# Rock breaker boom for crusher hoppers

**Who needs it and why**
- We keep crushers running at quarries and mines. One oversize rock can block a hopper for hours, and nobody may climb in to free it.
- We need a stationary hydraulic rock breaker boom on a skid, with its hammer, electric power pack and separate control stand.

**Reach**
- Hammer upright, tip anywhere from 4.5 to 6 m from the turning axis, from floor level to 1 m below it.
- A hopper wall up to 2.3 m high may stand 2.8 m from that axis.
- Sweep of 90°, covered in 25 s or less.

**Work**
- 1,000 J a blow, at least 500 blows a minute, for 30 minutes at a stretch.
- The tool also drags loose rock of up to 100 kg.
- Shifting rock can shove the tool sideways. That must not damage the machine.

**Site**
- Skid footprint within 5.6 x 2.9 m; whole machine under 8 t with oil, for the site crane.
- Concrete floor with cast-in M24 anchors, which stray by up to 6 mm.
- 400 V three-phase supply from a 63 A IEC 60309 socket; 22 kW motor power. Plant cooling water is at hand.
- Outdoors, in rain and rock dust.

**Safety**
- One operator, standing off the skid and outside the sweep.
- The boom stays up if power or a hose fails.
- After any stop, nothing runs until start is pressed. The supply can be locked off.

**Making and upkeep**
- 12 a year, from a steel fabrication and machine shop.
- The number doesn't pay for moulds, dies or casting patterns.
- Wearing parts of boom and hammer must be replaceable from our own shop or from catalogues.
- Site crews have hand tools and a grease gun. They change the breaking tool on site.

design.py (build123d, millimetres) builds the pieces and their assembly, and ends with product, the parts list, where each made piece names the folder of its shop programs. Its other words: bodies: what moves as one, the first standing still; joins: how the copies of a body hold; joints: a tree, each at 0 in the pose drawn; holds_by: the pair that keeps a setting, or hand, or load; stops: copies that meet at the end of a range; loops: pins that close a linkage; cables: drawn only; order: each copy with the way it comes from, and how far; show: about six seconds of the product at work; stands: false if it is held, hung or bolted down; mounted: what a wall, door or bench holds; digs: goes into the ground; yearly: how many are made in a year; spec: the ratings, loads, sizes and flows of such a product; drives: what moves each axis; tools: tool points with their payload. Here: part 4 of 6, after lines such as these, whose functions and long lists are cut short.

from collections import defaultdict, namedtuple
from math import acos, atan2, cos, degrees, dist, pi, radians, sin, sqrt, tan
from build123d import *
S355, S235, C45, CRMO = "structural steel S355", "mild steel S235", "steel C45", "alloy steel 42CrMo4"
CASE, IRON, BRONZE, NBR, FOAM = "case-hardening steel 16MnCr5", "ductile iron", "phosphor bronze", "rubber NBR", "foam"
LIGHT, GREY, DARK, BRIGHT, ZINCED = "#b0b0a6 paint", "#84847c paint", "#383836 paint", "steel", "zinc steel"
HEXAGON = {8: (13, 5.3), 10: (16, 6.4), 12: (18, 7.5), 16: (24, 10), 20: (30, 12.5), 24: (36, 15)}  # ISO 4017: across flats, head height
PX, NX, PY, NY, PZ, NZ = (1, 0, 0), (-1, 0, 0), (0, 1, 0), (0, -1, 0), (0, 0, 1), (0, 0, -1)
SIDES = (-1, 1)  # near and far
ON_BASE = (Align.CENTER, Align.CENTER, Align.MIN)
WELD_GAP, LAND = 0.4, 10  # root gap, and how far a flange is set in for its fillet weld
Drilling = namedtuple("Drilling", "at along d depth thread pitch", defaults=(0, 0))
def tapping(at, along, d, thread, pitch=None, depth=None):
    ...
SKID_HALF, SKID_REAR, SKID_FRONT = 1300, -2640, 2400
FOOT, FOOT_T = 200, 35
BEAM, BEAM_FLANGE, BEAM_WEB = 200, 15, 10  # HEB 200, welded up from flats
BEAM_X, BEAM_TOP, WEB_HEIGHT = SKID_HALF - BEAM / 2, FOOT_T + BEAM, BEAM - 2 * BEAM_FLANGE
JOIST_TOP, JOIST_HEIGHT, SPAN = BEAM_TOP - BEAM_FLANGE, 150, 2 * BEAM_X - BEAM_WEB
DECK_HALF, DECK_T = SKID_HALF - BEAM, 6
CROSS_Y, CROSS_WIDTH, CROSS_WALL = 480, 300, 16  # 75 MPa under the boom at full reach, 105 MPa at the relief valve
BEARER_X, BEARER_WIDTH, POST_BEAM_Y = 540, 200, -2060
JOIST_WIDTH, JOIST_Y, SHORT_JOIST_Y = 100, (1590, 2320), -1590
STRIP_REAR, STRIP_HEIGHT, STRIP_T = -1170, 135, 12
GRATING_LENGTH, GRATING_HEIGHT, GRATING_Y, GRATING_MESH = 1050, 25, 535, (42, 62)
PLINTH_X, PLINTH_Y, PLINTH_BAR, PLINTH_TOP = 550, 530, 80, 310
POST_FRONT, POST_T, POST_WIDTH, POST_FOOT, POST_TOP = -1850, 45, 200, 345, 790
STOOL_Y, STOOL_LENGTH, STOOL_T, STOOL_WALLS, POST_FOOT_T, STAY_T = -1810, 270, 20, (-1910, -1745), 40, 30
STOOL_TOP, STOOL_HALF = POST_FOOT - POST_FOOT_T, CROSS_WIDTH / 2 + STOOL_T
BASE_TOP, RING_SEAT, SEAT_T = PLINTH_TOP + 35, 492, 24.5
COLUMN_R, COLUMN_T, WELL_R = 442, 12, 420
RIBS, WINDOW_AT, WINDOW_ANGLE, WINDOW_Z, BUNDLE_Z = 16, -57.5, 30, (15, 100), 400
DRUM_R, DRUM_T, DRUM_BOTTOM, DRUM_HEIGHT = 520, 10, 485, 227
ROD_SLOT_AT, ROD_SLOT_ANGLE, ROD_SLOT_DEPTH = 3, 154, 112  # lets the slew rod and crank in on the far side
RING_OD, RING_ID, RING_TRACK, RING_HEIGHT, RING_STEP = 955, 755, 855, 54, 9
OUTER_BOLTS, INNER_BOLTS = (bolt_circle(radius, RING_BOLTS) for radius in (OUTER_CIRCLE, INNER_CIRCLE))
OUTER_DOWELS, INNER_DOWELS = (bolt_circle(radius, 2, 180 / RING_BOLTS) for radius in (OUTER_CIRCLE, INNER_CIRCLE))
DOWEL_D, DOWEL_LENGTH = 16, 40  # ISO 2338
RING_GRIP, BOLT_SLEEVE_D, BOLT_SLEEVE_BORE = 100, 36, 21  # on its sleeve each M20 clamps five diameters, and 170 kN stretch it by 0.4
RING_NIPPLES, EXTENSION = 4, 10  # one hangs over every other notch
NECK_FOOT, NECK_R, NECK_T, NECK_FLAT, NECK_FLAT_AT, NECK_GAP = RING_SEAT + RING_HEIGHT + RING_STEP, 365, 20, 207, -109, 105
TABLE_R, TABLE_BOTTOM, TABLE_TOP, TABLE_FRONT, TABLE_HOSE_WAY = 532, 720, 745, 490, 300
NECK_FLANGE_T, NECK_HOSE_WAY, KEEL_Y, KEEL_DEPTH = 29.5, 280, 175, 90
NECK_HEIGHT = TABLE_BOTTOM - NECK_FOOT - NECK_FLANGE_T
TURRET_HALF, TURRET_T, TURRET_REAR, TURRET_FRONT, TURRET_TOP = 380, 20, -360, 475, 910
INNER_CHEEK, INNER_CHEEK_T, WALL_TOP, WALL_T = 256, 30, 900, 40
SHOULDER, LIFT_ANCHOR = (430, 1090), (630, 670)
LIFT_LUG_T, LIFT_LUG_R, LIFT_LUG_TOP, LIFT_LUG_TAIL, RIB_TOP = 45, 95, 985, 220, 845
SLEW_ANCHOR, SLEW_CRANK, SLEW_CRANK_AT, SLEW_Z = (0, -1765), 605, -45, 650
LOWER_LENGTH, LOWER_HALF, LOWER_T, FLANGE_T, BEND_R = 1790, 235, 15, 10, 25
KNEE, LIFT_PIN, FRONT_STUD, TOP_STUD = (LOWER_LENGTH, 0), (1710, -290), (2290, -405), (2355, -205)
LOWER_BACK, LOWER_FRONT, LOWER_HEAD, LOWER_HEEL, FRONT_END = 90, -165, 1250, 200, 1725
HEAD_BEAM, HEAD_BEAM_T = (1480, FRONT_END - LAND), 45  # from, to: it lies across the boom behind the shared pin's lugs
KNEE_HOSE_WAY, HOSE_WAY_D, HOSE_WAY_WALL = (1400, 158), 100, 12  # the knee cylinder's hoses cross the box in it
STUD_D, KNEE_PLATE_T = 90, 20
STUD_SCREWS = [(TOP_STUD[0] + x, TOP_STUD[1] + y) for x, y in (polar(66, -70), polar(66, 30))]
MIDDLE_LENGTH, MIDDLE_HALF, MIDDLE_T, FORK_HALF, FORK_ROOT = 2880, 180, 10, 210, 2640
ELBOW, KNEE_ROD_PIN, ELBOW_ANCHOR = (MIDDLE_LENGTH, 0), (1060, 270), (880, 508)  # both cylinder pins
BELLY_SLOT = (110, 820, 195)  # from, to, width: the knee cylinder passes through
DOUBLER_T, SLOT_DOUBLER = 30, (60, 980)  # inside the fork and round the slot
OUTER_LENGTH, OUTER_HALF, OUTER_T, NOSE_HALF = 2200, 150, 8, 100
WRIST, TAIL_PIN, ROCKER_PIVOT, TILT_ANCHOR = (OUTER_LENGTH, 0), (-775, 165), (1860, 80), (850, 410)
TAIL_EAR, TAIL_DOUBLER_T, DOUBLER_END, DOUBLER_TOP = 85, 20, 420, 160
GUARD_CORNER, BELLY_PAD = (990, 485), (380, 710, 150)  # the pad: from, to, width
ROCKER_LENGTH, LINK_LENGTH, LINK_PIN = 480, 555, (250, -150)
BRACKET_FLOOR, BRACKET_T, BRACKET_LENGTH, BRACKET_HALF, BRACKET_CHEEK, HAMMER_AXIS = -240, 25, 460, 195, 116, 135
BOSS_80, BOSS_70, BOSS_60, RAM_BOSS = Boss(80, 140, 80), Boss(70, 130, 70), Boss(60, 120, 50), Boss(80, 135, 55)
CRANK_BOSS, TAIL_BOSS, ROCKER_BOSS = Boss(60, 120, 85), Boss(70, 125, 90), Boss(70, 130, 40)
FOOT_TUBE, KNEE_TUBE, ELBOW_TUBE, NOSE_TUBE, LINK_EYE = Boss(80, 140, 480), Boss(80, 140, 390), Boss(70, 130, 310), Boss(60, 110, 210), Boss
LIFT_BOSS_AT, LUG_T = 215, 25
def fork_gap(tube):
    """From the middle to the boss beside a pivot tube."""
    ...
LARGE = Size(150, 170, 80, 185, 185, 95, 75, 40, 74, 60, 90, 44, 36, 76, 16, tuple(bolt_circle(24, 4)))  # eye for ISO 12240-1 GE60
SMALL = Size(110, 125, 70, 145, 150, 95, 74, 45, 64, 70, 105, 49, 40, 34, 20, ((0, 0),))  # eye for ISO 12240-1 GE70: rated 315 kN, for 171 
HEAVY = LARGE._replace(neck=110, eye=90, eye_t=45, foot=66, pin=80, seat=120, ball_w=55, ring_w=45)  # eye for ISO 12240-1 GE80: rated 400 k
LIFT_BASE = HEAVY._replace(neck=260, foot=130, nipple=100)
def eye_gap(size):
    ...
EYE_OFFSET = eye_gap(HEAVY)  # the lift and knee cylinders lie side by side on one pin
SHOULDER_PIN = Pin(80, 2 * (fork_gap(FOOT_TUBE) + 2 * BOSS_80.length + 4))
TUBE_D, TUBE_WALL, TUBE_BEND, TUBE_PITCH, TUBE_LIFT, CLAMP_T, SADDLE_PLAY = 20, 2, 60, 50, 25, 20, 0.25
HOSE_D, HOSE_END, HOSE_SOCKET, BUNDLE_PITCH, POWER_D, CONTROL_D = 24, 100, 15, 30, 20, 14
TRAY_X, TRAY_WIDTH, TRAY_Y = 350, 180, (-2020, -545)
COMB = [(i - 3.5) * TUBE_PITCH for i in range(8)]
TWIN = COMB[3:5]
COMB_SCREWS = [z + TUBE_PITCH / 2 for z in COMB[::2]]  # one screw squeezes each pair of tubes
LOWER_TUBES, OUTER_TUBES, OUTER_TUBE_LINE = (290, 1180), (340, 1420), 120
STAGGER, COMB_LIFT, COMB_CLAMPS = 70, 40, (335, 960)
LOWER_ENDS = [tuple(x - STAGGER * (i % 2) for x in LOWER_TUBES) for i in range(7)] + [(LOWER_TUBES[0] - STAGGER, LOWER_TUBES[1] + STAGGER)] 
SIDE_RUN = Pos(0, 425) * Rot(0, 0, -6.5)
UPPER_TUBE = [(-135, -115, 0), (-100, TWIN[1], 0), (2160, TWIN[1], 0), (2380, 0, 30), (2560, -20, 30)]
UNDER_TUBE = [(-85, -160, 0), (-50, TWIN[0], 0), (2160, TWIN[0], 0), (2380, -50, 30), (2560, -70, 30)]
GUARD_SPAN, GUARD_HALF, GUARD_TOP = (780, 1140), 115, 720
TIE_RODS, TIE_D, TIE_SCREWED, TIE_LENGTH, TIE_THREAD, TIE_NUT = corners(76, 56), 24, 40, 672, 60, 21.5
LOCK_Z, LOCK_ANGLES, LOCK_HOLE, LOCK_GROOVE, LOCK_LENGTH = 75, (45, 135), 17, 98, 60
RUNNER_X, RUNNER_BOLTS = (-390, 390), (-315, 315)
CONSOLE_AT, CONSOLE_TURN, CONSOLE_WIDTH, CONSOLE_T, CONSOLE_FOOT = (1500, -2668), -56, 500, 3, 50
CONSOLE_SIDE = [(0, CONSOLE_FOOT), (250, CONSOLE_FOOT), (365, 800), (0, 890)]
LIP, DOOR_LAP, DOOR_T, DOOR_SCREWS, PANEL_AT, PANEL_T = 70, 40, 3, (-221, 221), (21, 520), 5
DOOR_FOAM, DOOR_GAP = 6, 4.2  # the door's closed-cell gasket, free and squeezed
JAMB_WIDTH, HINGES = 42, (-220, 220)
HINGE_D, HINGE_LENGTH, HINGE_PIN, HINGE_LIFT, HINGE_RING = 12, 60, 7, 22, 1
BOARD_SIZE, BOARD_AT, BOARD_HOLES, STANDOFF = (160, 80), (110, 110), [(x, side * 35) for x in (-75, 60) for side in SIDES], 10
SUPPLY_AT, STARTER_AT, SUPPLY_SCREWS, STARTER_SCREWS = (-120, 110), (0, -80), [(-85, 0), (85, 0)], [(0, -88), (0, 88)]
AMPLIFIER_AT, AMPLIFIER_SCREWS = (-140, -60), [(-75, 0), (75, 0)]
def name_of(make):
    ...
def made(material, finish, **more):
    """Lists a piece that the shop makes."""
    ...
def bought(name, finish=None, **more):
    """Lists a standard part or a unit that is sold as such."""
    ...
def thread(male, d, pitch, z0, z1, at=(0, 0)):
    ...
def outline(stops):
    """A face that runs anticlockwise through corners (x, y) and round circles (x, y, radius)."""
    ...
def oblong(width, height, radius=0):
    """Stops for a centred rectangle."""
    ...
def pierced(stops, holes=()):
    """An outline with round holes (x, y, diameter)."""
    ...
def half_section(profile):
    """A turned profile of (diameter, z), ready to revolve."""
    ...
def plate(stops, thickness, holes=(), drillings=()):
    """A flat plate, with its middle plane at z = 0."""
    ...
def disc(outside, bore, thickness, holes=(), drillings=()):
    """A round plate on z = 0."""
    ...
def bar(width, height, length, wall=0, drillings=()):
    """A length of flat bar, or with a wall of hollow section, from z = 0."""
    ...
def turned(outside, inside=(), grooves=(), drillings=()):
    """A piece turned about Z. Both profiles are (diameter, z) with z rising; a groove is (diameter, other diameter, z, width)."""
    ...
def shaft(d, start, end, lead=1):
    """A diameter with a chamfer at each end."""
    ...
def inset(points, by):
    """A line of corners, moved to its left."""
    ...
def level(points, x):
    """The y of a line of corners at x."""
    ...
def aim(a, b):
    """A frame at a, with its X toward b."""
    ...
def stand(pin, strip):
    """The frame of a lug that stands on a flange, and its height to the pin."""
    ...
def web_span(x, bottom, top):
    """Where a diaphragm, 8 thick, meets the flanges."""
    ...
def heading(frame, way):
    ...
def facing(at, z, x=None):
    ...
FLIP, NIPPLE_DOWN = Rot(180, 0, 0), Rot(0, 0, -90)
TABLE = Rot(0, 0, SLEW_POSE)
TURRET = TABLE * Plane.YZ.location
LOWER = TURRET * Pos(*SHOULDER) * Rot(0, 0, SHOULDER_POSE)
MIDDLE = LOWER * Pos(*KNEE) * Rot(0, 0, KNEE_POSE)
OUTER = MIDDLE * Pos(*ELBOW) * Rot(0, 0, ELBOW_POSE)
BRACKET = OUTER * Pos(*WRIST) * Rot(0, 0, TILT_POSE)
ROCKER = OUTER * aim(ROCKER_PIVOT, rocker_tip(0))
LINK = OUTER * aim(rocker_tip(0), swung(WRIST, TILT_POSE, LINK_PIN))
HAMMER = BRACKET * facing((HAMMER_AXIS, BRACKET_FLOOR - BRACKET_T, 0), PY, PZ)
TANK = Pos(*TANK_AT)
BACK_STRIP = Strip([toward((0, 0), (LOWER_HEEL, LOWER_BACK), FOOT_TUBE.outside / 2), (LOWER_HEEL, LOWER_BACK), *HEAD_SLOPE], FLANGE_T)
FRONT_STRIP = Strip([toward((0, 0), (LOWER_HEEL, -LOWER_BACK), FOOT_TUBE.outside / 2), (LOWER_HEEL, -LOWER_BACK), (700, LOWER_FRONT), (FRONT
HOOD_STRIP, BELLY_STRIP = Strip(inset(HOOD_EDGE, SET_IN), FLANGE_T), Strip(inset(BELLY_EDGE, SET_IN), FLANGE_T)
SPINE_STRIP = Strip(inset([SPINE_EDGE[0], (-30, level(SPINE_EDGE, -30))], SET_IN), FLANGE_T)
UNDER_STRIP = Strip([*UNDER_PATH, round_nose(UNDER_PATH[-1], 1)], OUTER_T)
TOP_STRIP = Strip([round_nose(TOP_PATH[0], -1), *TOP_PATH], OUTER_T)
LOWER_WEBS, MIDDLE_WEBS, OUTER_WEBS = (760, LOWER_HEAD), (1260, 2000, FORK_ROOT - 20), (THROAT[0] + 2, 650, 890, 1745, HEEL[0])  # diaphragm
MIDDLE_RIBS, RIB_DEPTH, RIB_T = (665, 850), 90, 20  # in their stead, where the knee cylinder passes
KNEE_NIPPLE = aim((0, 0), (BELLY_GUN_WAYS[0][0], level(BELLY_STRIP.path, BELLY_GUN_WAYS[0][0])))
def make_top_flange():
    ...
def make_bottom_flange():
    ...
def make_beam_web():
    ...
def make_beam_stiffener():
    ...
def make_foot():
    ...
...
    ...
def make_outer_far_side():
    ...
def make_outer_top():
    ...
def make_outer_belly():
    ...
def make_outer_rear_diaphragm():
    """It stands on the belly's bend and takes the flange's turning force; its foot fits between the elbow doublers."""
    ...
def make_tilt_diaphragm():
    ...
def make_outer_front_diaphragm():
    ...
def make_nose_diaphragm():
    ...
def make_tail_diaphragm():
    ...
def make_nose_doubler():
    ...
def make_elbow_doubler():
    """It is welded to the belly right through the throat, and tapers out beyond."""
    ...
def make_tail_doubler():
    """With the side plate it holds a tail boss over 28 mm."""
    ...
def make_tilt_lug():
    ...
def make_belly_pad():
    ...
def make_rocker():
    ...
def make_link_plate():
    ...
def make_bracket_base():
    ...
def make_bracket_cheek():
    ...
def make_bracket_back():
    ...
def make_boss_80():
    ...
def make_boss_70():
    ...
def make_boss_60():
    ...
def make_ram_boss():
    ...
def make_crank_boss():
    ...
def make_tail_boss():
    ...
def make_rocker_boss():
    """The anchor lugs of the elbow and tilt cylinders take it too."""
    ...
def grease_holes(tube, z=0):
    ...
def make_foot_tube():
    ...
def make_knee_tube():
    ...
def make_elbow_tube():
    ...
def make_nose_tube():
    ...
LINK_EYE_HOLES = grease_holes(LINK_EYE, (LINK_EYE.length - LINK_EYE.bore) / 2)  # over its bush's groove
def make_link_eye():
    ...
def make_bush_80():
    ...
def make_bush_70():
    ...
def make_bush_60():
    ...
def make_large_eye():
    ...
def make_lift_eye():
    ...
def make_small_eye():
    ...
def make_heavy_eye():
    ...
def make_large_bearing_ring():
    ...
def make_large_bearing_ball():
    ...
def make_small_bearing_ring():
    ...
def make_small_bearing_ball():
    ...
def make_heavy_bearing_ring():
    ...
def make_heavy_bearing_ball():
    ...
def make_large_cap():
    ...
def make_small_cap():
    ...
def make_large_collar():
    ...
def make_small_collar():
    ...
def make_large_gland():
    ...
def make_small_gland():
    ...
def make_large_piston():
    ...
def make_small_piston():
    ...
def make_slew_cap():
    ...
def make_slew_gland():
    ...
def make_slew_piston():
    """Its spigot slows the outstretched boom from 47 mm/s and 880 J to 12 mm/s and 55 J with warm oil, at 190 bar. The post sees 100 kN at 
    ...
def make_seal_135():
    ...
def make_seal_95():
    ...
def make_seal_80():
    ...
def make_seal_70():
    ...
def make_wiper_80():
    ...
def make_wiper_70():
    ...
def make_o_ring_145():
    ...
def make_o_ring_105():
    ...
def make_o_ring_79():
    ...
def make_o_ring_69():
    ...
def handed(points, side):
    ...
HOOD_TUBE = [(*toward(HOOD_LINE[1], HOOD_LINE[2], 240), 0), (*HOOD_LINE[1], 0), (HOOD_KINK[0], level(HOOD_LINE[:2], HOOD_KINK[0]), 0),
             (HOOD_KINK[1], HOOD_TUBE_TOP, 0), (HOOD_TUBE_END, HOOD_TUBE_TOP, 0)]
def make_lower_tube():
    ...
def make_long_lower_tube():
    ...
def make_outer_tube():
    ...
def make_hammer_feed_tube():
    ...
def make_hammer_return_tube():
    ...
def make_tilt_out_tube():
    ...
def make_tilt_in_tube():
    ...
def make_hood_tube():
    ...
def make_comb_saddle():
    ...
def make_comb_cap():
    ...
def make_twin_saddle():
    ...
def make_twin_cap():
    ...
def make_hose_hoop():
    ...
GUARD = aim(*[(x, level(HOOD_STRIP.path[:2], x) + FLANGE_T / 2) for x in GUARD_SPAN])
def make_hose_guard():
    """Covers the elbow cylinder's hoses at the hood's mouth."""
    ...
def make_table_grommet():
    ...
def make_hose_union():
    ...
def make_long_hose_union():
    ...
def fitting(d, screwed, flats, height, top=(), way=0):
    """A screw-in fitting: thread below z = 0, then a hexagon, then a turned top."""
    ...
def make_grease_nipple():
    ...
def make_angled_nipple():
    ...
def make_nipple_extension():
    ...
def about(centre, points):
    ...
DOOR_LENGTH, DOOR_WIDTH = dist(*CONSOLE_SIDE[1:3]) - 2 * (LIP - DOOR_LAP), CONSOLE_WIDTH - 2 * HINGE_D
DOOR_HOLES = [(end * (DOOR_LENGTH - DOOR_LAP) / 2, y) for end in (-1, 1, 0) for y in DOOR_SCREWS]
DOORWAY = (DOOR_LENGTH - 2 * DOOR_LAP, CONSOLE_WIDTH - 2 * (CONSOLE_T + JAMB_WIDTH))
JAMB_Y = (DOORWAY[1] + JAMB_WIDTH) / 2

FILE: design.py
@made(S235, GREY)
def make_door_jamb():
    """With the lips of desk and floor, two make a flat frame for the gasket."""
    return plate(oblong(DOORWAY[0], JAMB_WIDTH), CONSOLE_T, [(0, DOOR_SCREWS[1] - JAMB_Y, 6.4)])


@made(NBR, "black rubber")
def make_door_gasket():
    with BuildPart() as part:
        add(plate(oblong(DOOR_LENGTH, DOOR_WIDTH - 2, 5), DOOR_FOAM, [(*at, 6) for at in DOOR_HOLES]))
        extrude(outline(oblong(*DOORWAY, 5)), amount=DOOR_FOAM, both=True, mode=Mode.SUBTRACT)
    return part.part


HINGE = "weld-on bullet hinge 12 x 60, 30 kg a pair"


def hinge_barrel(side):
    """Half a barrel with its rounded end; side -1 is the lower half."""
    long = (HINGE_LENGTH - HINGE_RING) / 2
    with BuildPart() as half:
        with Locations(Location((0, side * (HINGE_LENGTH - long) / 2, HINGE_D / 2), (90, 0, 0))):
            Cylinder(HINGE_D / 2, long)
        fillet(half.edges().filter_by(GeomType.CIRCLE).sort_by(lambda edge: side * edge.center().Y)[-1], HINGE_D * 0.36)
    return half.part


@bought(HINGE, GREY, material=S235, grams=31.8)
def make_hinge_foot():
    with BuildPart() as half:
        add(hinge_barrel(-1))
        with Locations(Location((0, (HINGE_LIFT - HINGE_RING) / 2, HINGE_D / 2), (90, 0, 0))):
            Cylinder(HINGE_PIN / 2, HINGE_LIFT + HINGE_RING)
        chamfer(half.edges().filter_by(GeomType.CIRCLE).sort_by(Axis.Y)[-1], HINGE_PIN * 0.15)
    return half.part


@bought(HINGE, GREY, material=S235, grams=18.6)
def make_hinge_head():
    with BuildPart() as half:
        add(hinge_barrel(1))
        with Locations(Location((0, HINGE_LIFT / 2, HINGE_D / 2), (90, 0, 0))):
            Cylinder(HINGE_PIN / 2 + 0.1, HINGE_LIFT + 2, mode=Mode.SUBTRACT)
    return half.part


@bought(HINGE, "brass", material="brass", grams=0.63)
def make_hinge_ring():
    with BuildPart() as ring:
        with Locations(Location((0, 0, HINGE_D / 2), (90, 0, 0))):
            Cylinder(HINGE_D / 2, HINGE_RING - 0.04)
            Cylinder(HINGE_PIN / 2 + 0.1, HINGE_RING, mode=Mode.SUBTRACT)
    return ring.part


CONSOLE_ANCHORS = [Drilling((0, -CONSOLE_FOOT / 2, z), PY, 11, 5) for z in (20, CONSOLE_SIDE[1][0] - 20)]  # for M10 floor anchors


@made(S235, DARK)
def make_console_plinth():
    return bar(100, CONSOLE_FOOT, CONSOLE_SIDE[1][0], 4, CONSOLE_ANCHORS)


EARTH_STUD = (-170, -150)
PANEL_HOLES = [*(tapping((*at, PANEL_T / 2), NZ, 3, PANEL_T + 2) for at in about(BOARD_AT, BOARD_HOLES)),
               *(tapping((*at, PANEL_T / 2), NZ, 5, PANEL_T + 2) for at in [*about(SUPPLY_AT, SUPPLY_SCREWS), *about(STARTER_AT, STARTER_SCREWS), *about(AMPLIFIER_AT, AMPLIFIER_SCREWS), EARTH_STUD])]


@made(S235, GREY)
def make_mounting_panel():
    return plate(oblong(CONSOLE_WIDTH - 2 * CONSOLE_T, 400), PANEL_T, drillings=PANEL_HOLES)


@made("FR4", "green")
def make_relay_board():
    with BuildPart() as part:
        Box(*BOARD_SIZE, 1.6, align=ON_BASE)
        with Locations(BOARD_HOLES):
            Hole(1.6)
    return part.part


@bought("brass hexagon standoff M3 x 10, male and female", "brass", material="brass", grams=2, threads=[thread(True, 3, 0.5, 0, -6), thread(False, 3, 0.5, STANDOFF, 3)])
def make_standoff():
    with BuildPart() as part:
        add(fitting(3, 6, 5.5, STANDOFF))
        with Locations((0, 0, STANDOFF)):
            Hole(1.5, 7)
    return part.part


def panel_unit(size, screws):
    with BuildPart() as part:
        Box(*size, align=ON_BASE)
        extrude(pierced([(*at, 9) for at in screws], [(*at, 5.5) for at in screws]), amount=2)
    return part.part


SUPPLY_SIZE, STARTER_SIZE = (150, 100, 50), (75, 155, 125)


@bought("enclosed power supply 400 V to 24 V 10 A, 240 W, fused", "aluminium", material="aluminium", grams=900)
def make_power_supply():
    return panel_unit(SUPPLY_SIZE, SUPPLY_SCREWS)


@bought("motor starter 22 kW 400 V 50 A: breaker, contactor with 24 V coil and auxiliary contact, overload and phase relay with trip contacts", "dark grey plastic", material="PA6", grams=1900)
def make_motor_starter():
    return panel_unit(STARTER_SIZE, STARTER_SCREWS)


AMPLIFIER_SIZE, SWITCH_SIZE = (130, 90, 45), (70, 90, 80)


@bought("proportional valve amplifier, five axes and one switched output, 24 V, high-side PWM 1.25 A a coil, with adjustable ramps", "dark grey plastic", material="PA6", grams=450)
def make_valve_amplifier():
    return panel_unit(AMPLIFIER_SIZE, AMPLIFIER_SCREWS)


CONTROL = dict(material="PA6", threads=[thread(True, 22, 1, 0, -16)])
CONTROL_DEPTH = 55


def control(head):
    return turned([(20, -CONTROL_DEPTH), (20, -16), (22, -16), (22, 0), *head])


@bought("two-axis proportional joystick, spring-centred, with firing button, 22 mm, 24 V 20 mA", "black plastic", grams=110, **CONTROL)
def make_joystick():
    return control([(40, 0), (40, 8), (14, 24), (12, 40), (28, 50), (30, 64), (18, 74)])


@bought("one-axis proportional joystick, spring-centred, 22 mm, 24 V 10 mA", "black plastic", grams=80, **CONTROL)
def make_knee_lever():
    return control([(32, 0), (32, 8), (12, 18), (10, 36), (20, 44), (16, 56)])


@bought("emergency stop button, 22 mm, latching, 2 NC, 24 V 10 A", "red plastic", grams=70, **CONTROL)
def make_emergency_stop():
    return control([(30, 0), (30, 18), (40, 18), (40, 28), (28, 34)])


@bought("push button, 22 mm, NO and NC, 24 V 6 A", "black plastic", grams=40, **CONTROL)
def make_push_button():
    return control([(30, 0), (30, 10), (23, 10), (23, 13)])


@bought("LED signal lamp, 22 mm, 24 V 20 mA", "white plastic", grams=25, **CONTROL)
def make_run_lamp():
    return control([(30, 0), (30, 8), (24, 14), (12, 17)])


MAIN_SWITCH = "main switch, 3 poles, 400 V 63 A, AC-23 30 kW, centre fixing 22 mm, with padlockable handle, IP65"


@bought(MAIN_SWITCH, "red plastic", grams=70, **CONTROL)
def make_switch_handle():
    with BuildPart() as part:
        add(turned([(22, -16), (22, 0), (64, 0), (64, 6), (56, 16)]))
        with Locations((0, 0, 16)):
            Box(14, 56, 20, align=ON_BASE)
        with Locations(facing((0, 16, 26), PX)):  # for the padlock
            Hole(4)
    return part.part


@bought(MAIN_SWITCH, "dark grey plastic", material="PA6", grams=330, threads=[thread(False, 22, 1, 0, 16)])
def make_main_switch():
    with BuildPart() as part:
        Box(*SWITCH_SIZE, align=ON_BASE)
        Cylinder(11, 16, align=ON_BASE, mode=Mode.SUBTRACT)
    return part.part


def lock_nut(d, flats, height):
    with BuildPart() as part:
        with BuildSketch():
            RegularPolygon(flats / 2, 6, major_radius=False)
            Circle(d / 2, mode=Mode.SUBTRACT)
        extrude(amount=height)
    return part.part


@bought("panel nut M22 x 1", "black plastic", material="PA6", grams=3, threads=[thread(False, 22, 1, 0, 6)])
def make_panel_nut():
    return lock_nut(22, 28, 6)


GLAND_HEIGHT = 34


@bought("cable gland M32 x 1.5, IP68, for 13 to 21 mm cable", "black plastic", material="PA6", grams=35, threads=[thread(True, 32, 1.5, 0, -12)])
def make_cable_gland():
    return fitting(32, 12, 38, 8, [(36, 28), (26, GLAND_HEIGHT)], 20.5)


@bought("gland lock nut M32 x 1.5", "black plastic", material="PA6", grams=6, threads=[thread(False, 32, 1.5, 0, 6)])
def make_gland_nut():
    return lock_nut(32, 40, 6)


@bought("earth stud M5 with ring lug, toothed lock washer and nut", "brass", material="brass", grams=12, threads=[thread(True, 5, 0.8, 0, -8)])
def make_earth_stud():
    return fitting(5, 8, 10, 6, [(12, 8), (5, 8), (5, 16)])


@bought("weld-on earth terminal with ring lug and nut", BRIGHT, material="steel", grams=6)
def make_door_stud():
    return turned([(10, 0), (10, 8), (5, 8), (5, 16)])


@bought("CLINCH M5")
def make_clinch_nut():
    return turned([(6.4, -0.9), (6.4, 0), (8.7, 0), (8.7, 2)], [(5, -0.9), (5, 2)])


PLUG_D = 110


@bought("mains plug IEC 60309, 400 V 63 A, 3 poles and earth, IP67", "red plastic", material="PA6", grams=700)
def make_mains_plug():
    return turned([(36, 0), (44, 30), (72, 50), (80, 150), (PLUG_D, 150), (PLUG_D, 178), (70, 178), (70, 245)], [(0, 0), (0, 180), (62, 180), (62, 245)])


# ======== Screws and nuts
# From M10 up they are grade 10.9. Outside the console, screws in tapped holes and the cylinders' glands are set with thread locker, which also seals the tank's holes.

def hexagon(d, height):
    flats = HEXAGON[d][0]
    with BuildPart() as part:
        with BuildSketch():
            RegularPolygon(flats / 2, 6, major_radius=False)
        extrude(amount=height)
        bevel = 0.08 * flats
        revolve(half_section([(0, 0), (0.99 * flats, 0), (1.2 * flats, bevel), (1.2 * flats, height - bevel), (0.99 * flats, height), (0, height)]), Axis.Z, mode=Mode.INTERSECT)
    return part.part


def shank(d, length):
    return half_section([(0, -length), (d - 1.2, -length), (d, 0.6 - length), (d, 0), (0, 0)])


def hex_bolt(d, length):
    with BuildPart() as part:
        add(hexagon(d, HEXAGON[d][1]))
        revolve(shank(d, length), Axis.Z)
    return part.part


def hex_nut(d, height, top):
    """A self-locking nut; the crown holds its nylon ring."""
    flats = HEXAGON[d][0]
    with BuildPart() as part:
        add(hexagon(d, height))
        revolve(half_section([(0, height), (0.94 * flats, height), (0.8 * flats, top), (0, top)]), Axis.Z)
        Hole(d / 2)
    return part.part


def cap_screw(d, length, head, key):
    with BuildPart() as part:
        Cylinder(head / 2, d, align=ON_BASE)
        revolve(shank(d, length), Axis.Z)
        with BuildSketch(Plane.XY.offset(d)):
            RegularPolygon(key / 2, 6, major_radius=False)
        extrude(amount=-0.55 * d, mode=Mode.SUBTRACT)
    return part.part


@bought("ISO4017 M24x70")
def make_pedestal_bolt():
    return hex_bolt(24, 70)


@bought("ISO4017 M20x130")
def make_ring_bolt():
    return hex_bolt(20, 130)


@bought("ISO4017 M20x50", "blackened steel")
def make_mount_bolt():
    return hex_bolt(20, 50)


@bought("ISO4017 M20x280", "blackened steel")
def make_cross_bolt():
    return hex_bolt(20, 280)


@bought("ISO4017 M16x65")
def make_motor_bolt():
    return hex_bolt(16, 65)


@bought("ISO4017 M16x40")
def make_bolt_m16():
    return hex_bolt(16, 40)


@bought("ISO4017 M12x35")
def make_bolt_m12():
    return hex_bolt(12, 35)


@bought("ISO4017 M8x40")
def make_clamp_screw():
    return hex_bolt(8, 40)


@bought("ISO4017 M8x30")
def make_lid_screw():
    return hex_bolt(8, 30)


@bought("ISO4017 M8x20")
def make_cover_screw():
    return hex_bolt(8, 20)


@bought("ISO4762 M20x50")
def make_small_piston_screw():
    return cap_screw(SMALL.screw, 50, 30, 17)


@bought("ISO4762 M16x50")
def make_large_piston_screw():
    return cap_screw(LARGE.screw, 50, 24, 14)


@bought("ISO4762 M12x90")
def make_valve_screw():
    return cap_screw(12, 90, 18, 10)


@bought("ISO4762 M12x75")
def make_accumulator_screw():
    return cap_screw(12, 75, 18, 10)


@bought("ISO4762 M10x25")
def make_screw_m10():
    return cap_screw(10, 25, 16, 8)


@bought("ISO4762 M5x10")
def make_screw_m5():
    return cap_screw(5, 10, 8.5, 4)


@bought("ISO4762 M5x16")
def make_door_screw():
    return cap_screw(5, 16, 8.5, 4)


@bought("ISO4762 M3x6")
def make_screw_m3():
    return cap_screw(3, 6, 5.5, 2.5)


@bought("ISO4026 M16x60")
def make_set_screw():
    with BuildPart() as part:
        revolve(shank(16, LOCK_LENGTH), Axis.Z)
        with BuildSketch():
            RegularPolygon(4, 6, major_radius=False)
        extrude(amount=-10, mode=Mode.SUBTRACT)
    return part.part


@bought("ISO2338 16x40")
def make_dowel():
    return turned(shaft(DOWEL_D, 0, DOWEL_LENGTH, DOWEL_D / 10))


@bought("ISO4032 M24", "blackened steel")
def make_tie_nut():
    with BuildPart() as part:
        add(hexagon(TIE_D, TIE_NUT))
        Hole(TIE_D / 2)
    return part.part


@bought("ISO7089 M24")
def make_tie_washer():
    return disc(44, 25, 4)


@bought("ISO7089 M16")
def make_washer_m16():
    return disc(30, 17, 3)


@bought("ISO7040 M20", "blackened steel")
def make_nut_m20():
    return hex_nut(20, 18, 24)


@bought("ISO7040 M16")
def make_nut_m16():
    return hex_nut(16, 14.8, 19.6)


@bought("ISO7040 M12")
def make_nut_m12():
    return hex_nut(12, 10.8, 14.4)


# ======== Assembly: where each copy goes, what it moves with, what it is joined to, and the way it comes in

PLACES, BODIES, JOINS = defaultdict(list), defaultdict(list, skid=[]), []


class Bench:
    """A group that is built aside. Places and ways are in its frame."""

    def __init__(self, name, body, frame=Location()):
        self.name, self.body, self.frame, self.steps = name, body, frame, []

    def view(self, frame, body=None):
        """The same group, in another frame or for another body."""
        other = Bench(self.name, body or self.body, frame)
        other.steps = self.steps
        return other

    def step(self, names, way, travel=400, **more):
        straight = way and self.steps and "path" not in more
        self.steps.append({"put": names, **({"from": heading(self.frame, way), "travel": travel} if straight else {}), **more})

    def place(self, make, at):
        PLACES[make].append(self.frame * at)
        BODIES[self.body].append(f"{name_of(make)}-{len(PLACES[make])}")
        return BODIES[self.body][-1]

    def put(self, make, at, way=None, to=(), by="weld", **more):
        """One copy, or a list of them, joined to the copies "to"."""
        names = [self.place(make, place) for place in (at if isinstance(at, list) else [at])]
        JOINS.extend([name, other, by] for name in names for other in to)
        self.step(names, way, **more)
        return names if isinstance(at, list) else names[0]

    def drive(self, make, places, travel=100, **more):
        """Screws, nuts and fittings, which come in along their own Z."""
        return self.put(make, places, heading(places[0], PZ), travel=travel, **more)

    def seal(self, make, at):
        """A ring that is stretched or folded into its groove."""
        return self.put(make, at, in_place="opened")

    def take(self, group, way=None, travel=1500, **more):
        self.steps.append({"group": group.name, "steps": group.steps})
        self.step(["@" + group.name], way, travel, **more)


def lengthwise(*at):
    return facing(at, PY, NX)


def crosswise(*at):
    return facing(at, PX, PY)


def outward(at, z, side, turn=0):
    """On one side of a boom, z from its middle, with Z pointing out."""
    return Pos(*at, side * z) * Rot(0, 0, turn) * (Location() if side > 0 else FLIP)


def weld_bosses(bench, make, at, z, plates, shift=0, turn=0):
    for side, to in zip(SIDES, plates):
        bench.put(make, Pos(0, 0, shift) * outward(at, z, side, turn), (0, 0, side), to)


def weld_lug(bench, name, make, make_boss, boss, frame, gap, side, way, to):
    """A lug gets its boss first, and then goes onto the flange."""
    aside = Bench(f"{name} {'far' if side > 0 else 'near'}", bench.body, bench.frame * frame)
    piece = aside.put(make, Pos(0, 0, side * (gap + boss.length / 2)))
    aside.put(make_boss, outward((0, 0), gap, side, -frame.orientation.Z), (0, 0, side), [piece])
    bench.take(aside, way)
    JOINS.extend([piece, other, "weld"] for other in to)


def weld_diaphragm(bench, make, x, bottom, top, to):
    return bench.put(make, facing((x, sum(web_span(x, bottom, top)) / 2, 0), NX, PZ), NZ, to)


def press_bushes(bench, make, at, tube, copy):
    for side in SIDES:
        bench.put(make, outward(at, tube.length / 2, side), (0, 0, side), [copy], "press")


def grease(bench, frame, drilling):
    bench.drive(make_grease_nipple, [frame * facing(drilling.at, -Vector(drilling.along))])


def clamp_frame(frame, x):
    """For tubes along the frame's X that lie on a face under its Z."""
    return frame * facing((x, 0, 0), PX, PY)


def clamp_tubes(bench, make_cap, frames, screws, tubes):
    for frame in frames:
        bench.put(make_cap, frame * Rot(0, 0, 180), heading(frame, PY), tubes, "clamp")
        bench.drive(make_clamp_screw, [frame * facing((x, TUBE_LIFT, 0), PY) for x in screws])


TAILS = {}


def unions(bench, name, frame, points, tube, long=(False, False)):
    """A union on each end of a tube; TAILS keeps where their hoses begin. A long one carries its ferrule past its neighbours' nuts."""
    for end, (tip, back) in enumerate((points[:2], points[:-3:-1])):
        way = Vector(tip) - Vector(back)
        at = frame * facing(tip, way, way.cross(Vector(PZ)))
        make = make_long_hose_union if long[end] else make_hose_union
        bench.put(make, at, heading(at, PZ), [tube], "crimp", travel=40)  # its nut presses a cutting ring into the tube, and can be undone
        TAILS[name, end] = (bench.body, bench.frame * at * Pos(0, 0, HOSE_END + STAGGER * long[end]))

def build_skid():
    skid = Bench("skid", "skid")
    webs, tops = [], []
    for side in SIDES:
        beam, x = Bench(f"{'far' if side > 0 else 'near'} beam", "skid"), side * BEAM_X
        bottom = beam.put(make_bottom_flange, lengthwise(x, SKID_REAR, FOOT_T + BEAM_FLANGE / 2))
        web = beam.put(make_beam_web, lengthwise(x, SKID_REAR + LAND + BEAM_WEB, FOOT_T + BEAM / 2), PZ, [bottom])
        top = beam.put(make_top_flange, lengthwise(x, SKID_REAR, BEAM_TOP - BEAM_FLANGE / 2), PZ, [web])
        for end, y in zip(SIDES, (SKID_REAR, SKID_FRONT)):
            beam.put(make_foot, Pos(x, y - end * (FOOT / 2 - LAND), FOOT_T / 2) * Rot(0, 0, 90 - 90 * end), NZ, [bottom])
        stiffeners = [lengthwise(x + side * (40 + BEAM_WEB / 2), y, FOOT_T + BEAM / 2) for y in (SKID_REAR + 15, SKID_REAR + 95, SKID_FRONT - 95)]
        beam.put(make_beam_stiffener, stiffeners, (side, 0, 0), [bottom, web, top])
        beam.put(make_edge_strip, lengthwise(side * (SKID_HALF - LAND - STRIP_T / 2), STRIP_REAR, BEAM_TOP + STRIP_HEIGHT / 2), PZ, [top])
        webs.append(web)
        tops.append((beam, top))
    skid.take(tops[0][0])
    z = JOIST_TOP - JOIST_HEIGHT / 2
    cross = skid.put(make_cross_beam, [crosswise(-SPAN / 2, end * CROSS_Y, z) for end in SIDES], PX, webs)
    joists = skid.put(make_joist, [crosswise(-SPAN / 2, y, z) for y in JOIST_Y], PX, webs)
    post_beam = skid.put(make_post_beam, crosswise(-SPAN / 2, POST_BEAM_Y, z), PX, webs)
    rail = skid.put(make_rear_rail, crosswise(-SPAN / 2, SKID_REAR + 62, JOIST_TOP - 25), PX, webs)
    short = skid.put(make_short_joist, crosswise(-SPAN / 2, SHORT_JOIST_Y, z), PX, webs[:1])
    backbone = Bench("stiffened spine", "skid")
    spine = backbone.put(make_spine, lengthwise(0, POST_BEAM_Y + BEARER_WIDTH / 2, z), to=[cross[0], post_beam, short])
    for y in reversed(STOOL_WALLS):
        backbone.put(make_spine_diaphragm, lengthwise(0, y, z), NY, [spine])
    skid.take(backbone, PZ)
    bearers = skid.put(make_bearer, [lengthwise(side * BEARER_X, CROSS_WIDTH / 2 - CROSS_Y, z) for side in SIDES], PZ, cross)
    skid.take(tops[1][0], PX)
    bars = []
    for side, bearer in zip(SIDES, bearers):
        bars.append(skid.put(make_plinth_bar, lengthwise(side * (PLINTH_X - PLINTH_BAR / 2), -PLINTH_Y, JOIST_TOP + PLINTH_HEIGHT / 2), PZ, [bearer, *cross]))
        for y, under in zip((-420, -140, 140, 420), (cross[0], bearer, bearer, cross[1])):
            skid.put(make_plinth_gusset, facing((side * PLINTH_X, y, JOIST_TOP), (0, -side, 0), (side, 0, 0)), PZ, [bars[-1], under])
        skid.put(make_side_deck, Pos(side * (DECK_HALF + BEARER_X + BEARER_WIDTH / 2) / 2, 0, JOIST_TOP + DECK_T / 2), PZ, cross)
    for end, under in zip(SIDES, cross):
        skid.put(make_plinth_end, crosswise(PLINTH_BAR - PLINTH_X, end * (PLINTH_Y - 35), JOIST_TOP + PLINTH_HEIGHT / 2), PZ, [*bars, under])

    post = Bench("slew post", "skid")
    foot = post.put(make_post_foot, Pos(0, STOOL_Y, POST_FOOT - POST_FOOT_T / 2))
    upright = post.put(make_post, Pos(0, POST_FRONT - POST_T / 2, POST_FOOT), PZ, [foot])
    post.put(make_post_rib, [crosswise(side * 60, POST_FRONT - POST_T, 0) for side in SIDES], NY, [foot, upright])
    stays = post.put(make_post_stay, [crosswise(side * (POST_WIDTH - STAY_T - LAND) / 2, POST_FRONT, 0) for side in SIDES], PY, [foot, upright])
    for side in SIDES:
        weld_lug(post, "post lug", make_post_lug, make_boss_60, BOSS_60, Pos(*SLEW_ANCHOR, SLEW_Z), eye_gap(LARGE), side, PZ, [upright, *stays * (side < 0)])
    walls = post.put(make_post_stool, [lengthwise(0, y, (JOIST_TOP + STOOL_TOP) / 2) for y in STOOL_WALLS], NZ, [foot, spine])
    for side in SIDES:
        post.put(make_stool_cheek, crosswise(side * (STOOL_HALF - STOOL_T / 2), STOOL_Y, 0), (side, 0, 0), [foot, *walls, spine])
    skid.take(post, PZ)

    skid.put(make_tank_bearer, [TANK * Pos(x, 0, JOIST_TOP + 10) for x in RUNNER_X], PZ, [post_beam, rail])
    tray = skid.put(make_hose_tray, lengthwise(TRAY_X, TRAY_Y[0], JOIST_TOP + DECK_T / 2), PZ, [cross[0], post_beam])
    skid.put(make_hose_hoop, [lengthwise(TRAY_X, y, JOIST_TOP + DECK_T) for y in (-1050, -1350)], PZ, [tray])
    skid.put(make_front_deck, Pos(0, (SKID_FRONT + GRATING_Y + GRATING_LENGTH + LAND) / 2, JOIST_TOP + DECK_T / 2), PZ, joists)
    skid.put(make_grating, [Pos(x, GRATING_Y, JOIST_TOP) for x in (3 - DECK_HALF, 2)], PZ, [cross[1], joists[0]])  # the gratings are only tacked
    skid.put(make_grating, Pos(3 - DECK_HALF, -GRATING_Y - GRATING_LENGTH, JOIST_TOP), PZ, [spine, short])
    skid.put(make_rear_grating, Pos(3 - DECK_HALF, SKID_REAR, JOIST_TOP), PZ, [post_beam, rail])
    return skid


def build_pedestal():
    pedestal = Bench("pedestal", "skid")
    base = pedestal.put(make_pedestal_plate, Pos(0, 0, (PLINTH_TOP + BASE_TOP) / 2))
    column = pedestal.put(make_column, Pos(0, 0, BASE_TOP) * Rot(0, 0, WINDOW_AT - 180), PZ, [base])
    ribs = [Rot(0, 0, WINDOW_AT + 360 * i / RIBS) * facing((COLUMN_R, 0, BASE_TOP), NY, PX) for i in range(1, RIBS)]
    pedestal.put(make_column_rib, ribs, PZ, [base, column])
    ring_seat = pedestal.put(make_ring_seat, Pos(0, 0, RING_SEAT - SEAT_T), PZ, [column])
    pedestal.put(make_drum, Pos(0, 0, DRUM_BOTTOM) * Rot(0, 0, ROD_SLOT_AT), PZ, [ring_seat])
    return pedestal


def build_turret():
    turret = Bench("turret", "turret", TURRET)
    plan = turret.view(TABLE)
    table = plan.put(make_turntable, Pos(0, 0, TABLE_BOTTOM))
    doubler = plan.put(make_crank_doubler, CRANK * Pos(0, 0, TABLE_BOTTOM - LUG_T), NZ, [table])
    neck = Pos(0, 0, NECK_FOOT + NECK_FLANGE_T) * Rot(0, 0, NECK_FLAT_AT)
    shell = plan.put(make_neck_shell, neck, NZ, [table, doubler])
    wall = plan.put(make_neck_wall, neck * crosswise(NECK_FLAT - NECK_T / 2, 0, NECK_HEIGHT / 2), NZ, [table, shell])
    flange = plan.put(make_neck_flange, Pos(0, 0, NECK_FOOT), NZ, [shell, wall])
    plan.put(make_neck_keel, [neck * facing((0, side * KEEL_Y, -NECK_FLANGE_T), NY, PX) for side in SIDES], NZ, [flange])
    crank = Pos(0, 0, SLEW_Z) * CRANK
    plan.put(make_crank_boss, crank * outward((0, 0), eye_gap(LARGE), 1), PZ, [table, doubler])
    web = plan.put(make_crank_web, CRANK * Pos(*CRANK_WEB_AT, CRANK_LUG_Z + CRANK_LUG_T / 2), NZ, [doubler])
    under = plan.put(make_crank_lug, CRANK * Pos(0, 0, CRANK_LUG_Z), NZ, [web])
    plan.put(make_crank_boss, crank * outward((0, 0), eye_gap(LARGE), -1), NZ, [under])

    front = turret.put(make_turret_front, facing((TURRET_FRONT - WALL_T / 2, (TABLE_TOP + WALL_TOP) / 2, 0), NX, PZ), PY, [table])
    rib = turret.put(make_turret_rib, facing((LIFT_LUG_TAIL - WALL_T / 2, (TABLE_TOP + RIB_TOP) / 2, 0), NX, PZ), PY, [table])
    for side in SIDES:
        lift_lug = turret.put(make_lift_lug, Pos(0, 0, EYE_OFFSET + side * (eye_gap(HEAVY) + LAND + LIFT_LUG_T / 2)), PY, [table, front, rib])
        turret.put(make_boss_80, Pos(0, 0, EYE_OFFSET) * outward(LIFT_ANCHOR, eye_gap(HEAVY), side, 180), (0, 0, side), [lift_lug])
    cheeks = []
    for side in SIDES:
        way = (0, 0, side)
        inner = turret.put(make_inner_cheek, Pos(0, 0, side * (INNER_CHEEK + INNER_CHEEK_T / 2)), PY, [table, front, rib])
        turret.put(make_boss_80, outward(SHOULDER, fork_gap(FOOT_TUBE), side, 90), way, [inner])
        nose = turret.put(make_turret_nose, Pos(0, 0, side * (INNER_CHEEK + INNER_CHEEK_T + TURRET_HALF - TURRET_T) / 2), way, [inner])
        cheeks += [inner, turret.put(make_turret_cheek, Pos(0, 0, side * (TURRET_HALF - TURRET_T / 2)), way, [table, nose])]
        turret.put(make_table_gusset, Pos(0, 0, side * (TURRET_HALF - TURRET_T / 2)), NY, [table])
        turret.put(make_boss_80, outward(SHOULDER, SHOULDER_PIN.grip / 2 - BOSS_80.length, side, 90), way, cheeks[-1:])
    back = turret.put(make_turret_back, facing((TURRET_REAR + TURRET_T / 2, (TABLE_TOP + TURRET_TOP) / 2, 0), NX, PZ), PY, [table, *cheeks])
    turret.put(make_turret_cover, Location(), PY, [back, *cheeks])
    plan.seal(make_table_grommet, Pos(0, 0, (TABLE_BOTTOM + TABLE_TOP) / 2))
    return turret


def build_slewing_unit():
    unit = Bench("slewing unit", "skid")
    turning = unit.view(TABLE, "turret")
    unit.take(build_pedestal())
    unit.drive(make_dowel, [Pos(*at, RING_SEAT - DOWEL_LENGTH / 2) for at in OUTER_DOWELS], to=["Ring seat-1"], by="press")
    bearing = Bench("slewing ring", "skid", Pos(0, 0, RING_SEAT))
    rings = [bearing.place(make_slewing_outer_ring, Location()), turning.place(make_slewing_inner_ring, bearing.frame)]
    bearing.step(rings, PZ)
    for port in RING_PORTS:
        bearing.drive(make_nipple_extension, [port])
        bearing.drive(make_angled_nipple, [port * Pos(0, 0, EXTENSION)])
    unit.take(bearing, PZ)
    unit.drive(make_bolt_sleeve, [Pos(*at, RING_SEAT + RING_HEIGHT) for at in OUTER_BOLTS])
    unit.drive(make_ring_bolt, [Pos(*at, RING_SEAT + RING_GRIP) for at in OUTER_BOLTS], 200)
    turning.drive(make_dowel, [Pos(*at, NECK_FOOT - DOWEL_LENGTH / 2) for at in INNER_DOWELS], to=rings[1:], by="press")
    unit.take(build_turret(), PZ)
    # The inner ring's bolts go in from below, through the pedestal's well
    for make, depth in ((make_bolt_sleeve, RING_HEIGHT), (make_ring_bolt, RING_GRIP)):
        turning.drive(make, [Pos(*at, NECK_FOOT - depth) * FLIP for at in INNER_BOLTS], 300)
    return unit


LOWER_RUN = facing((0, LOWER_BACK + FLANGE_T / 2 + COMB_LIFT, 0), PY, PX)


def build_lower_boom():
    boom = Bench("lower boom", "lower boom", LOWER)
    far = boom.put(make_lower_side, Pos(0, 0, LOWER_HALF - LOWER_T / 2))
    flanges = [boom.put(make, Location(), NZ, [far]) for make in (make_lower_back, make_lower_front)]
    beam = boom.put(make_head_beam, facing((sum(HEAD_BEAM) / 2, LOWER_FRONT + (FLANGE_T + HEAD_BEAM_T) / 2, 0), PY, PX), NZ, [far, *flanges])
    for x in LOWER_WEBS:
        weld_diaphragm(boom, make_lower_diaphragm, x, FRONT_STRIP, BACK_STRIP, [far, *flanges])
    boom.put(make_hose_sleeve, facing((KNEE_HOSE_WAY[0], HOSE_WAY_FOOT, KNEE_HOSE_WAY[1]), PY, PX), PY, flanges)
    for side in SIDES:
        weld_lug(boom, "lower lug", make_lower_lug, make_ram_boss, RAM_BOSS, stand(LIFT_PIN, FRONT_STRIP)[0], EYE_OFFSET + eye_gap(HEAVY), side, NY, flanges[1:])
    sides = [boom.put(make_lower_side, Pos(0, 0, LOWER_T / 2 - LOWER_HALF), NZ, [*flanges, beam]), far]
    tube = boom.put(make_foot_tube, Rot(0, 0, -110), NZ, sides + flanges)
    for side, wall in zip(SIDES, sides):
        way = (0, 0, side)
        knee, cap = (boom.put(make, Pos(0, 0, side * (LOWER_HALF + KNEE_PLATE_T / 2)), way, [wall]) for make in (make_knee_plate, make_stud_plate))
        boom.put(make_boss_80, outward(KNEE, fork_gap(KNEE_TUBE), side), way, [wall, knee])
        boom.put(make_ram_boss, outward(LIFT_PIN, LIFT_BOSS_AT, side), way, [wall])
        for at, to in ((FRONT_STUD, knee), (TOP_STUD, cap)):
            boom.put(make_cheek_stud, outward(at, LOWER_HALF - LOWER_T, side), way, [to])
        boom.put(make_foot_doubler, Pos(0, 0, side * (LOWER_HALF + 4)), way, [wall])
    boom.put(make_name_plate, Pos(1045, -82, -LOWER_HALF - 1.5) * Rot(0, 0, -3.5), NZ, sides[:1])
    boom.put(make_lifting_eye, Pos(1045, LOWER_BACK + FLANGE_T / 2, 3 * TUBE_PITCH), PY, flanges[:1])
    clamps = [clamp_frame(LOWER_RUN, x) for x in COMB_CLAMPS]
    boom.put(make_comb_saddle, clamps, PY, flanges[:1])
    for side in SIDES:
        boom.drive(make_bolt_m12, [outward(at, LOWER_HALF + KNEE_PLATE_T, side) for at in STUD_SCREWS])
    press_bushes(boom, make_bush_80, (0, 0), FOOT_TUBE, tube)
    grease(boom, Rot(0, 0, -110), grease_holes(FOOT_TUBE)[0])
    lines = [Pos(0, LOWER_RUN.position.Y, z) for z in COMB]
    makes = [make_lower_tube] * 7 + [make_long_lower_tube]
    tubes = [boom.put(make, line * crosswise(foot, 0, 0), PY) for make, line, (foot, _) in zip(makes, lines, LOWER_ENDS)]
    clamp_tubes(boom, make_comb_cap, clamps, COMB_SCREWS, tubes)
    for i, (line, copy, (foot, head)) in enumerate(zip(lines, tubes, LOWER_ENDS)):
        twin = LOWER_ENDS[i - 1 if i % 2 else i + 1]
        unions(boom, f"lower {i}", line, [(foot, 0, 0), (head, 0, 0)], copy, (foot > twin[0], head < twin[1]))
    return boom


SIDE_CLAMPS = {side: [clamp_frame(SIDE_RUN * outward((0, 0), MIDDLE_HALF + TUBE_LIFT, side), x) for x in (70, 1260, 2020)] for side in SIDES}


def fit_side_tubes(boom):
    for side, makes in zip(SIDES, ((make_hammer_feed_tube, make_hammer_return_tube), (make_tilt_out_tube, make_tilt_in_tube))):
        line = SIDE_RUN * Pos(0, 0, side * (MIDDLE_HALF + TUBE_LIFT))
        tubes = [boom.put(make, line, (0, 0, side)) for make in makes]
        clamp_tubes(boom, make_twin_cap, SIDE_CLAMPS[side], [0], tubes)
        for i, (copy, points) in enumerate(zip(tubes, (UPPER_TUBE, UNDER_TUBE))):
            unions(boom, f"side {side} {i}", line, handed(points, side), copy)


def build_middle_boom():
    boom = Bench("middle boom", "middle boom", MIDDLE)
    upright = Rot(-90, 0, 0)
    far = boom.put(make_middle_far_side, upright)
    top = boom.put(make_middle_top, Location(), NZ, [far])
    ribs = boom.put(make_middle_rib, [rib_frame(x) * facing((0, -RIB_DEPTH / 2, 0), NX, PZ) for x in MIDDLE_RIBS], NZ, [far, top])
    web = weld_diaphragm(boom, make_middle_rear_diaphragm, MIDDLE_WEBS[0], BELLY_STRIP, SPINE_STRIP, [far, top])
    for side in SIDES[::-1]:
        weld_lug(boom, "knee lug", make_knee_lug, make_ram_boss, RAM_BOSS, Pos(*KNEE_ROD_PIN), eye_gap(HEAVY) - side * EYE_OFFSET, side, NZ, [top, ribs[1], web])
        weld_lug(boom, "elbow lug", make_elbow_lug, make_rocker_boss, ROCKER_BOSS, stand(ELBOW_ANCHOR, SPINE_STRIP)[0], eye_gap(SMALL), side, PY, [top])
    belly = boom.put(make_middle_belly, Location(), NZ, [far, web])
    frame = boom.put(make_slot_doubler, BELLY_STRIP.plane(BELLY_STRIP.at(BELLY_SLOT[0])).location * Pos(0, 0, -DOUBLER_T), NZ, [far, belly])
    fork = FORK_HALF - MIDDLE_T - DOUBLER_T / 2
    far_doubler = boom.put(make_fork_doubler, Pos(0, 0, fork), NZ, [far])
    for make, x in zip((make_middle_front_diaphragm, make_fork_diaphragm), MIDDLE_WEBS[1:]):
        weld_diaphragm(boom, make, x, BELLY_STRIP, SPINE_STRIP, [far_doubler if make is make_fork_diaphragm else far, top, belly])
    near_doubler = boom.put(make_fork_doubler, Pos(0, 0, -fork), NZ)
    hood = boom.put(make_hood, Location(), NZ, [far, belly])
    sides = [boom.put(make_middle_near_side, upright, NZ, [top, belly, hood, frame, near_doubler, *ribs, web]), far]
    slope = aim(*[(x, level(SPINE_STRIP.path, x)) for x in (1035, FORK_ROOT)])
    boom.put(make_hood_gusset, [slope * Pos(0, FLANGE_T / 2, side * (MIDDLE_HALF - 1.5 * MIDDLE_T)) for side in SIDES], PY, [top])
    tube = boom.put(make_knee_tube, KNEE_NIPPLE, NZ, sides)
    weld_bosses(boom, make_boss_70, ELBOW, fork_gap(ELBOW_TUBE), zip(sides, (near_doubler, far_doubler)))
    for side, wall in zip(SIDES, sides):
        boom.put(make_twin_saddle, SIDE_CLAMPS[side], (0, 0, side), [wall])
    hood_clamps = [clamp_frame(Pos(0, 0, -TUBE_PITCH) * aim(a[:2], b[:2]) * Rot(-90, 0, 0), x) for a, b, x in ((*HOOD_TUBE[:2], 45), (*HOOD_TUBE[1:3], 130), (*HOOD_TUBE[1:3], 540))]
    for clamp in hood_clamps:
        boom.put(make_twin_saddle, clamp, heading(clamp, PY), [hood])
    boom.put(make_hose_guard, GUARD * facing(((GUARD_SPAN[1] - GUARD_SPAN[0]) / 2, 0, 0), NX, PZ), PY, [hood])
    press_bushes(boom, make_bush_80, (0, 0), KNEE_TUBE, tube)
    grease(boom, KNEE_NIPPLE, grease_holes(KNEE_TUBE)[0])
    lines = [Pos(0, 0, z) for z in COMB[2:4]]
    tubes = boom.put(make_hood_tube, lines, (-1, 2, 0))
    clamp_tubes(boom, make_twin_cap, hood_clamps, [0], tubes)
    for i, (line, copy) in enumerate(zip(lines, tubes)):
        unions(boom, f"hood {i}", line, HOOD_TUBE, copy)
    return boom


def build_outer_arm():
    arm = Bench("outer arm", "outer arm", OUTER)
    upright = Rot(-90, 0, 0)
    far = arm.put(make_outer_far_side, upright)
    flanges = [arm.put(make, Location(), NZ, [far]) for make in (make_outer_top, make_outer_belly)]
    linings = ((make_elbow_doubler, OUTER_HALF - 1.5 * OUTER_T), (make_nose_doubler, NOSE_HALF - 1.5 * OUTER_T), (make_tail_doubler, NOSE_HALF - OUTER_T - TAIL_DOUBLER_T / 2))
    far_doublers = [arm.put(make, Pos(0, 0, z), NZ, [far]) for make, z in linings]
    throat = weld_diaphragm(arm, make_outer_rear_diaphragm, OUTER_WEBS[0], UNDER_STRIP, TOP_STRIP, [far, far_doublers[0], *flanges])
    for make, x in zip((make_tilt_diaphragm, make_outer_front_diaphragm, make_nose_diaphragm, make_tail_diaphragm), OUTER_WEBS[1:]):
        weld_diaphragm(arm, make, x, UNDER_STRIP, TOP_STRIP, [far, *flanges])
    for side in SIDES[::-1]:
        weld_lug(arm, "tilt lug", make_tilt_lug, make_rocker_boss, ROCKER_BOSS, stand(TILT_ANCHOR, TOP_STRIP)[0], eye_gap(SMALL), side, PY, flanges[:1])
    near_doublers = [arm.put(make, Pos(0, 0, -z), NZ, to) for (make, z), to in zip(linings, ([throat], [], []))]
    sides = [arm.put(make_outer_near_side, upright, NZ, [*flanges, throat, *near_doublers]), far]
    JOINS.extend([doublers[0], flanges[1], "weld"] for doublers in (near_doublers, far_doublers))
    elbow = arm.put(make_elbow_tube, NIPPLE_DOWN, NZ, sides)
    frames = [Pos(*ROCKER_PIVOT) * NIPPLE_DOWN, Pos(*WRIST)]
    noses = [arm.put(make_nose_tube, frame, NZ, to) for frame, to in zip(frames, (sides, sides + flanges))]
    weld_bosses(arm, make_tail_boss, TAIL_PIN, eye_gap(SMALL), zip(sides, (near_doublers[2], far_doublers[2])))
    belly = aim(*[(x, level(inset(UNDER_STRIP.path, -OUTER_T), x)) for x in (sum(BELLY_PAD[:2]) / 2, BELLY_PAD[1])])
    arm.put(make_belly_pad, belly * facing((0, 0, 0), NY, PX), NY, flanges[1:])
    run = outward((0, OUTER_TUBE_LINE), OUTER_HALF + TUBE_LIFT, -1)
    clamps = [clamp_frame(run, x) for x in (420, 1280)]
    arm.put(make_twin_saddle, clamps, NZ, sides[:1])
    press_bushes(arm, make_bush_70, (0, 0), ELBOW_TUBE, elbow)
    grease(arm, NIPPLE_DOWN, grease_holes(ELBOW_TUBE)[0])
    for at, frame, tube in zip((ROCKER_PIVOT, WRIST), frames, noses):
        press_bushes(arm, make_bush_60, at, NOSE_TUBE, tube)
        grease(arm, frame, grease_holes(NOSE_TUBE)[0])
    lines = [run * Pos(0, -y) for y in TWIN[::-1]]
    tubes = arm.put(make_outer_tube, [line * crosswise(OUTER_TUBES[0], 0, 0) for line in lines], NZ)
    clamp_tubes(arm, make_twin_cap, clamps, [0], tubes)
    for i, (line, copy) in enumerate(zip(lines, tubes)):
        unions(arm, f"outer {i}", line, [(x, 0, 0) for x in OUTER_TUBES], copy)
    return arm


def build_rocker(side):
    rocker = Bench(f"{'far' if side > 0 else 'near'} rocker", "rockers", ROCKER)
    arm = rocker.put(make_rocker, Pos(0, 0, side * (fork_gap(NOSE_TUBE) + 20)))
    for make, x in ((make_boss_60, 0), (make_rocker_boss, ROCKER_LENGTH)):
        rocker.put(make, outward((x, 0), fork_gap(NOSE_TUBE), side), (0, 0, side), [arm])
    return rocker

def build_link():
    link = Bench("link", "link", LINK)
    foot = Pos(LINK_LENGTH, 0) * Rot(0, 0, 90)
    tube = link.put(make_nose_tube, foot)
    eyes = []
    for side in SIDES:
        frame = outward((0, 0), (NOSE_TUBE.length - LINK_EYE.length) / 2, side, 120)
        cheek = link.put(make_link_plate, Pos(0, 0, side * (eye_gap(SMALL) + 2 * LAND)), (0, 0, side), [tube])
        eyes.append((frame, link.put(make_link_eye, frame, (0, 0, side), [cheek])))
    press_bushes(link, make_bush_60, (LINK_LENGTH, 0), NOSE_TUBE, tube)
    grease(link, foot, grease_holes(NOSE_TUBE)[0])
    for frame, copy in eyes:
        link.put(make_bush_70, frame * Pos(0, 0, LINK_EYE.length / 2), heading(frame, PZ), [copy], "press")
        grease(link, frame, LINK_EYE_HOLES[0])
    return link


def build_bracket():
    bracket = Bench("bracket", "hammer", BRACKET)
    base = bracket.view(HAMMER).put(make_bracket_base, Pos(0, 0, BRACKET_T / 2))
    cheeks = bracket.put(make_bracket_cheek, [Pos(0, 0, side * (BRACKET_CHEEK + 10)) for side in SIDES], PY, [base])
    bracket.put(make_bracket_back, facing((-66, BRACKET_FLOOR + 65, 0), NX, PZ), NX, [base, *cheeks])
    for at in ((0, 0), LINK_PIN):
        weld_bosses(bracket, make_boss_60, at, fork_gap(NOSE_TUBE), [[cheek] for cheek in cheeks])
    return bracket


Kit = namedtuple("Kit", "eye ring ball cap collar gland piston piston_seal rod_seal wiper gland_ring socket_ring screw")
KITS = {LARGE: Kit(make_large_eye, make_large_bearing_ring, make_large_bearing_ball, make_large_cap, make_large_collar, make_large_gland, make_large_piston,
                   make_seal_135, make_seal_80, make_wiper_80, make_o_ring_145, make_o_ring_79, make_large_piston_screw),
        SMALL: Kit(make_small_eye, make_small_bearing_ring, make_small_bearing_ball, make_small_cap, make_small_collar, make_small_gland, make_small_piston,
                   make_seal_95, make_seal_70, make_wiper_70, make_o_ring_105, make_o_ring_69, make_small_piston_screw)}
KITS[HEAVY] = KITS[LARGE]._replace(eye=make_heavy_eye, ring=make_heavy_bearing_ring, ball=make_heavy_bearing_ball)
KITS[LIFT_BASE] = KITS[HEAVY]._replace(eye=make_lift_eye)
SLEW_KIT = KITS[LARGE]._replace(cap=make_slew_cap, gland=make_slew_gland, piston=make_slew_piston)
RAM_JOINTS, RAM_LOOPS, RAM_STOPS, RAM_FLOWS, RAM_PARTS, RAM_HOLDS = [], [], [], [], {}, {}
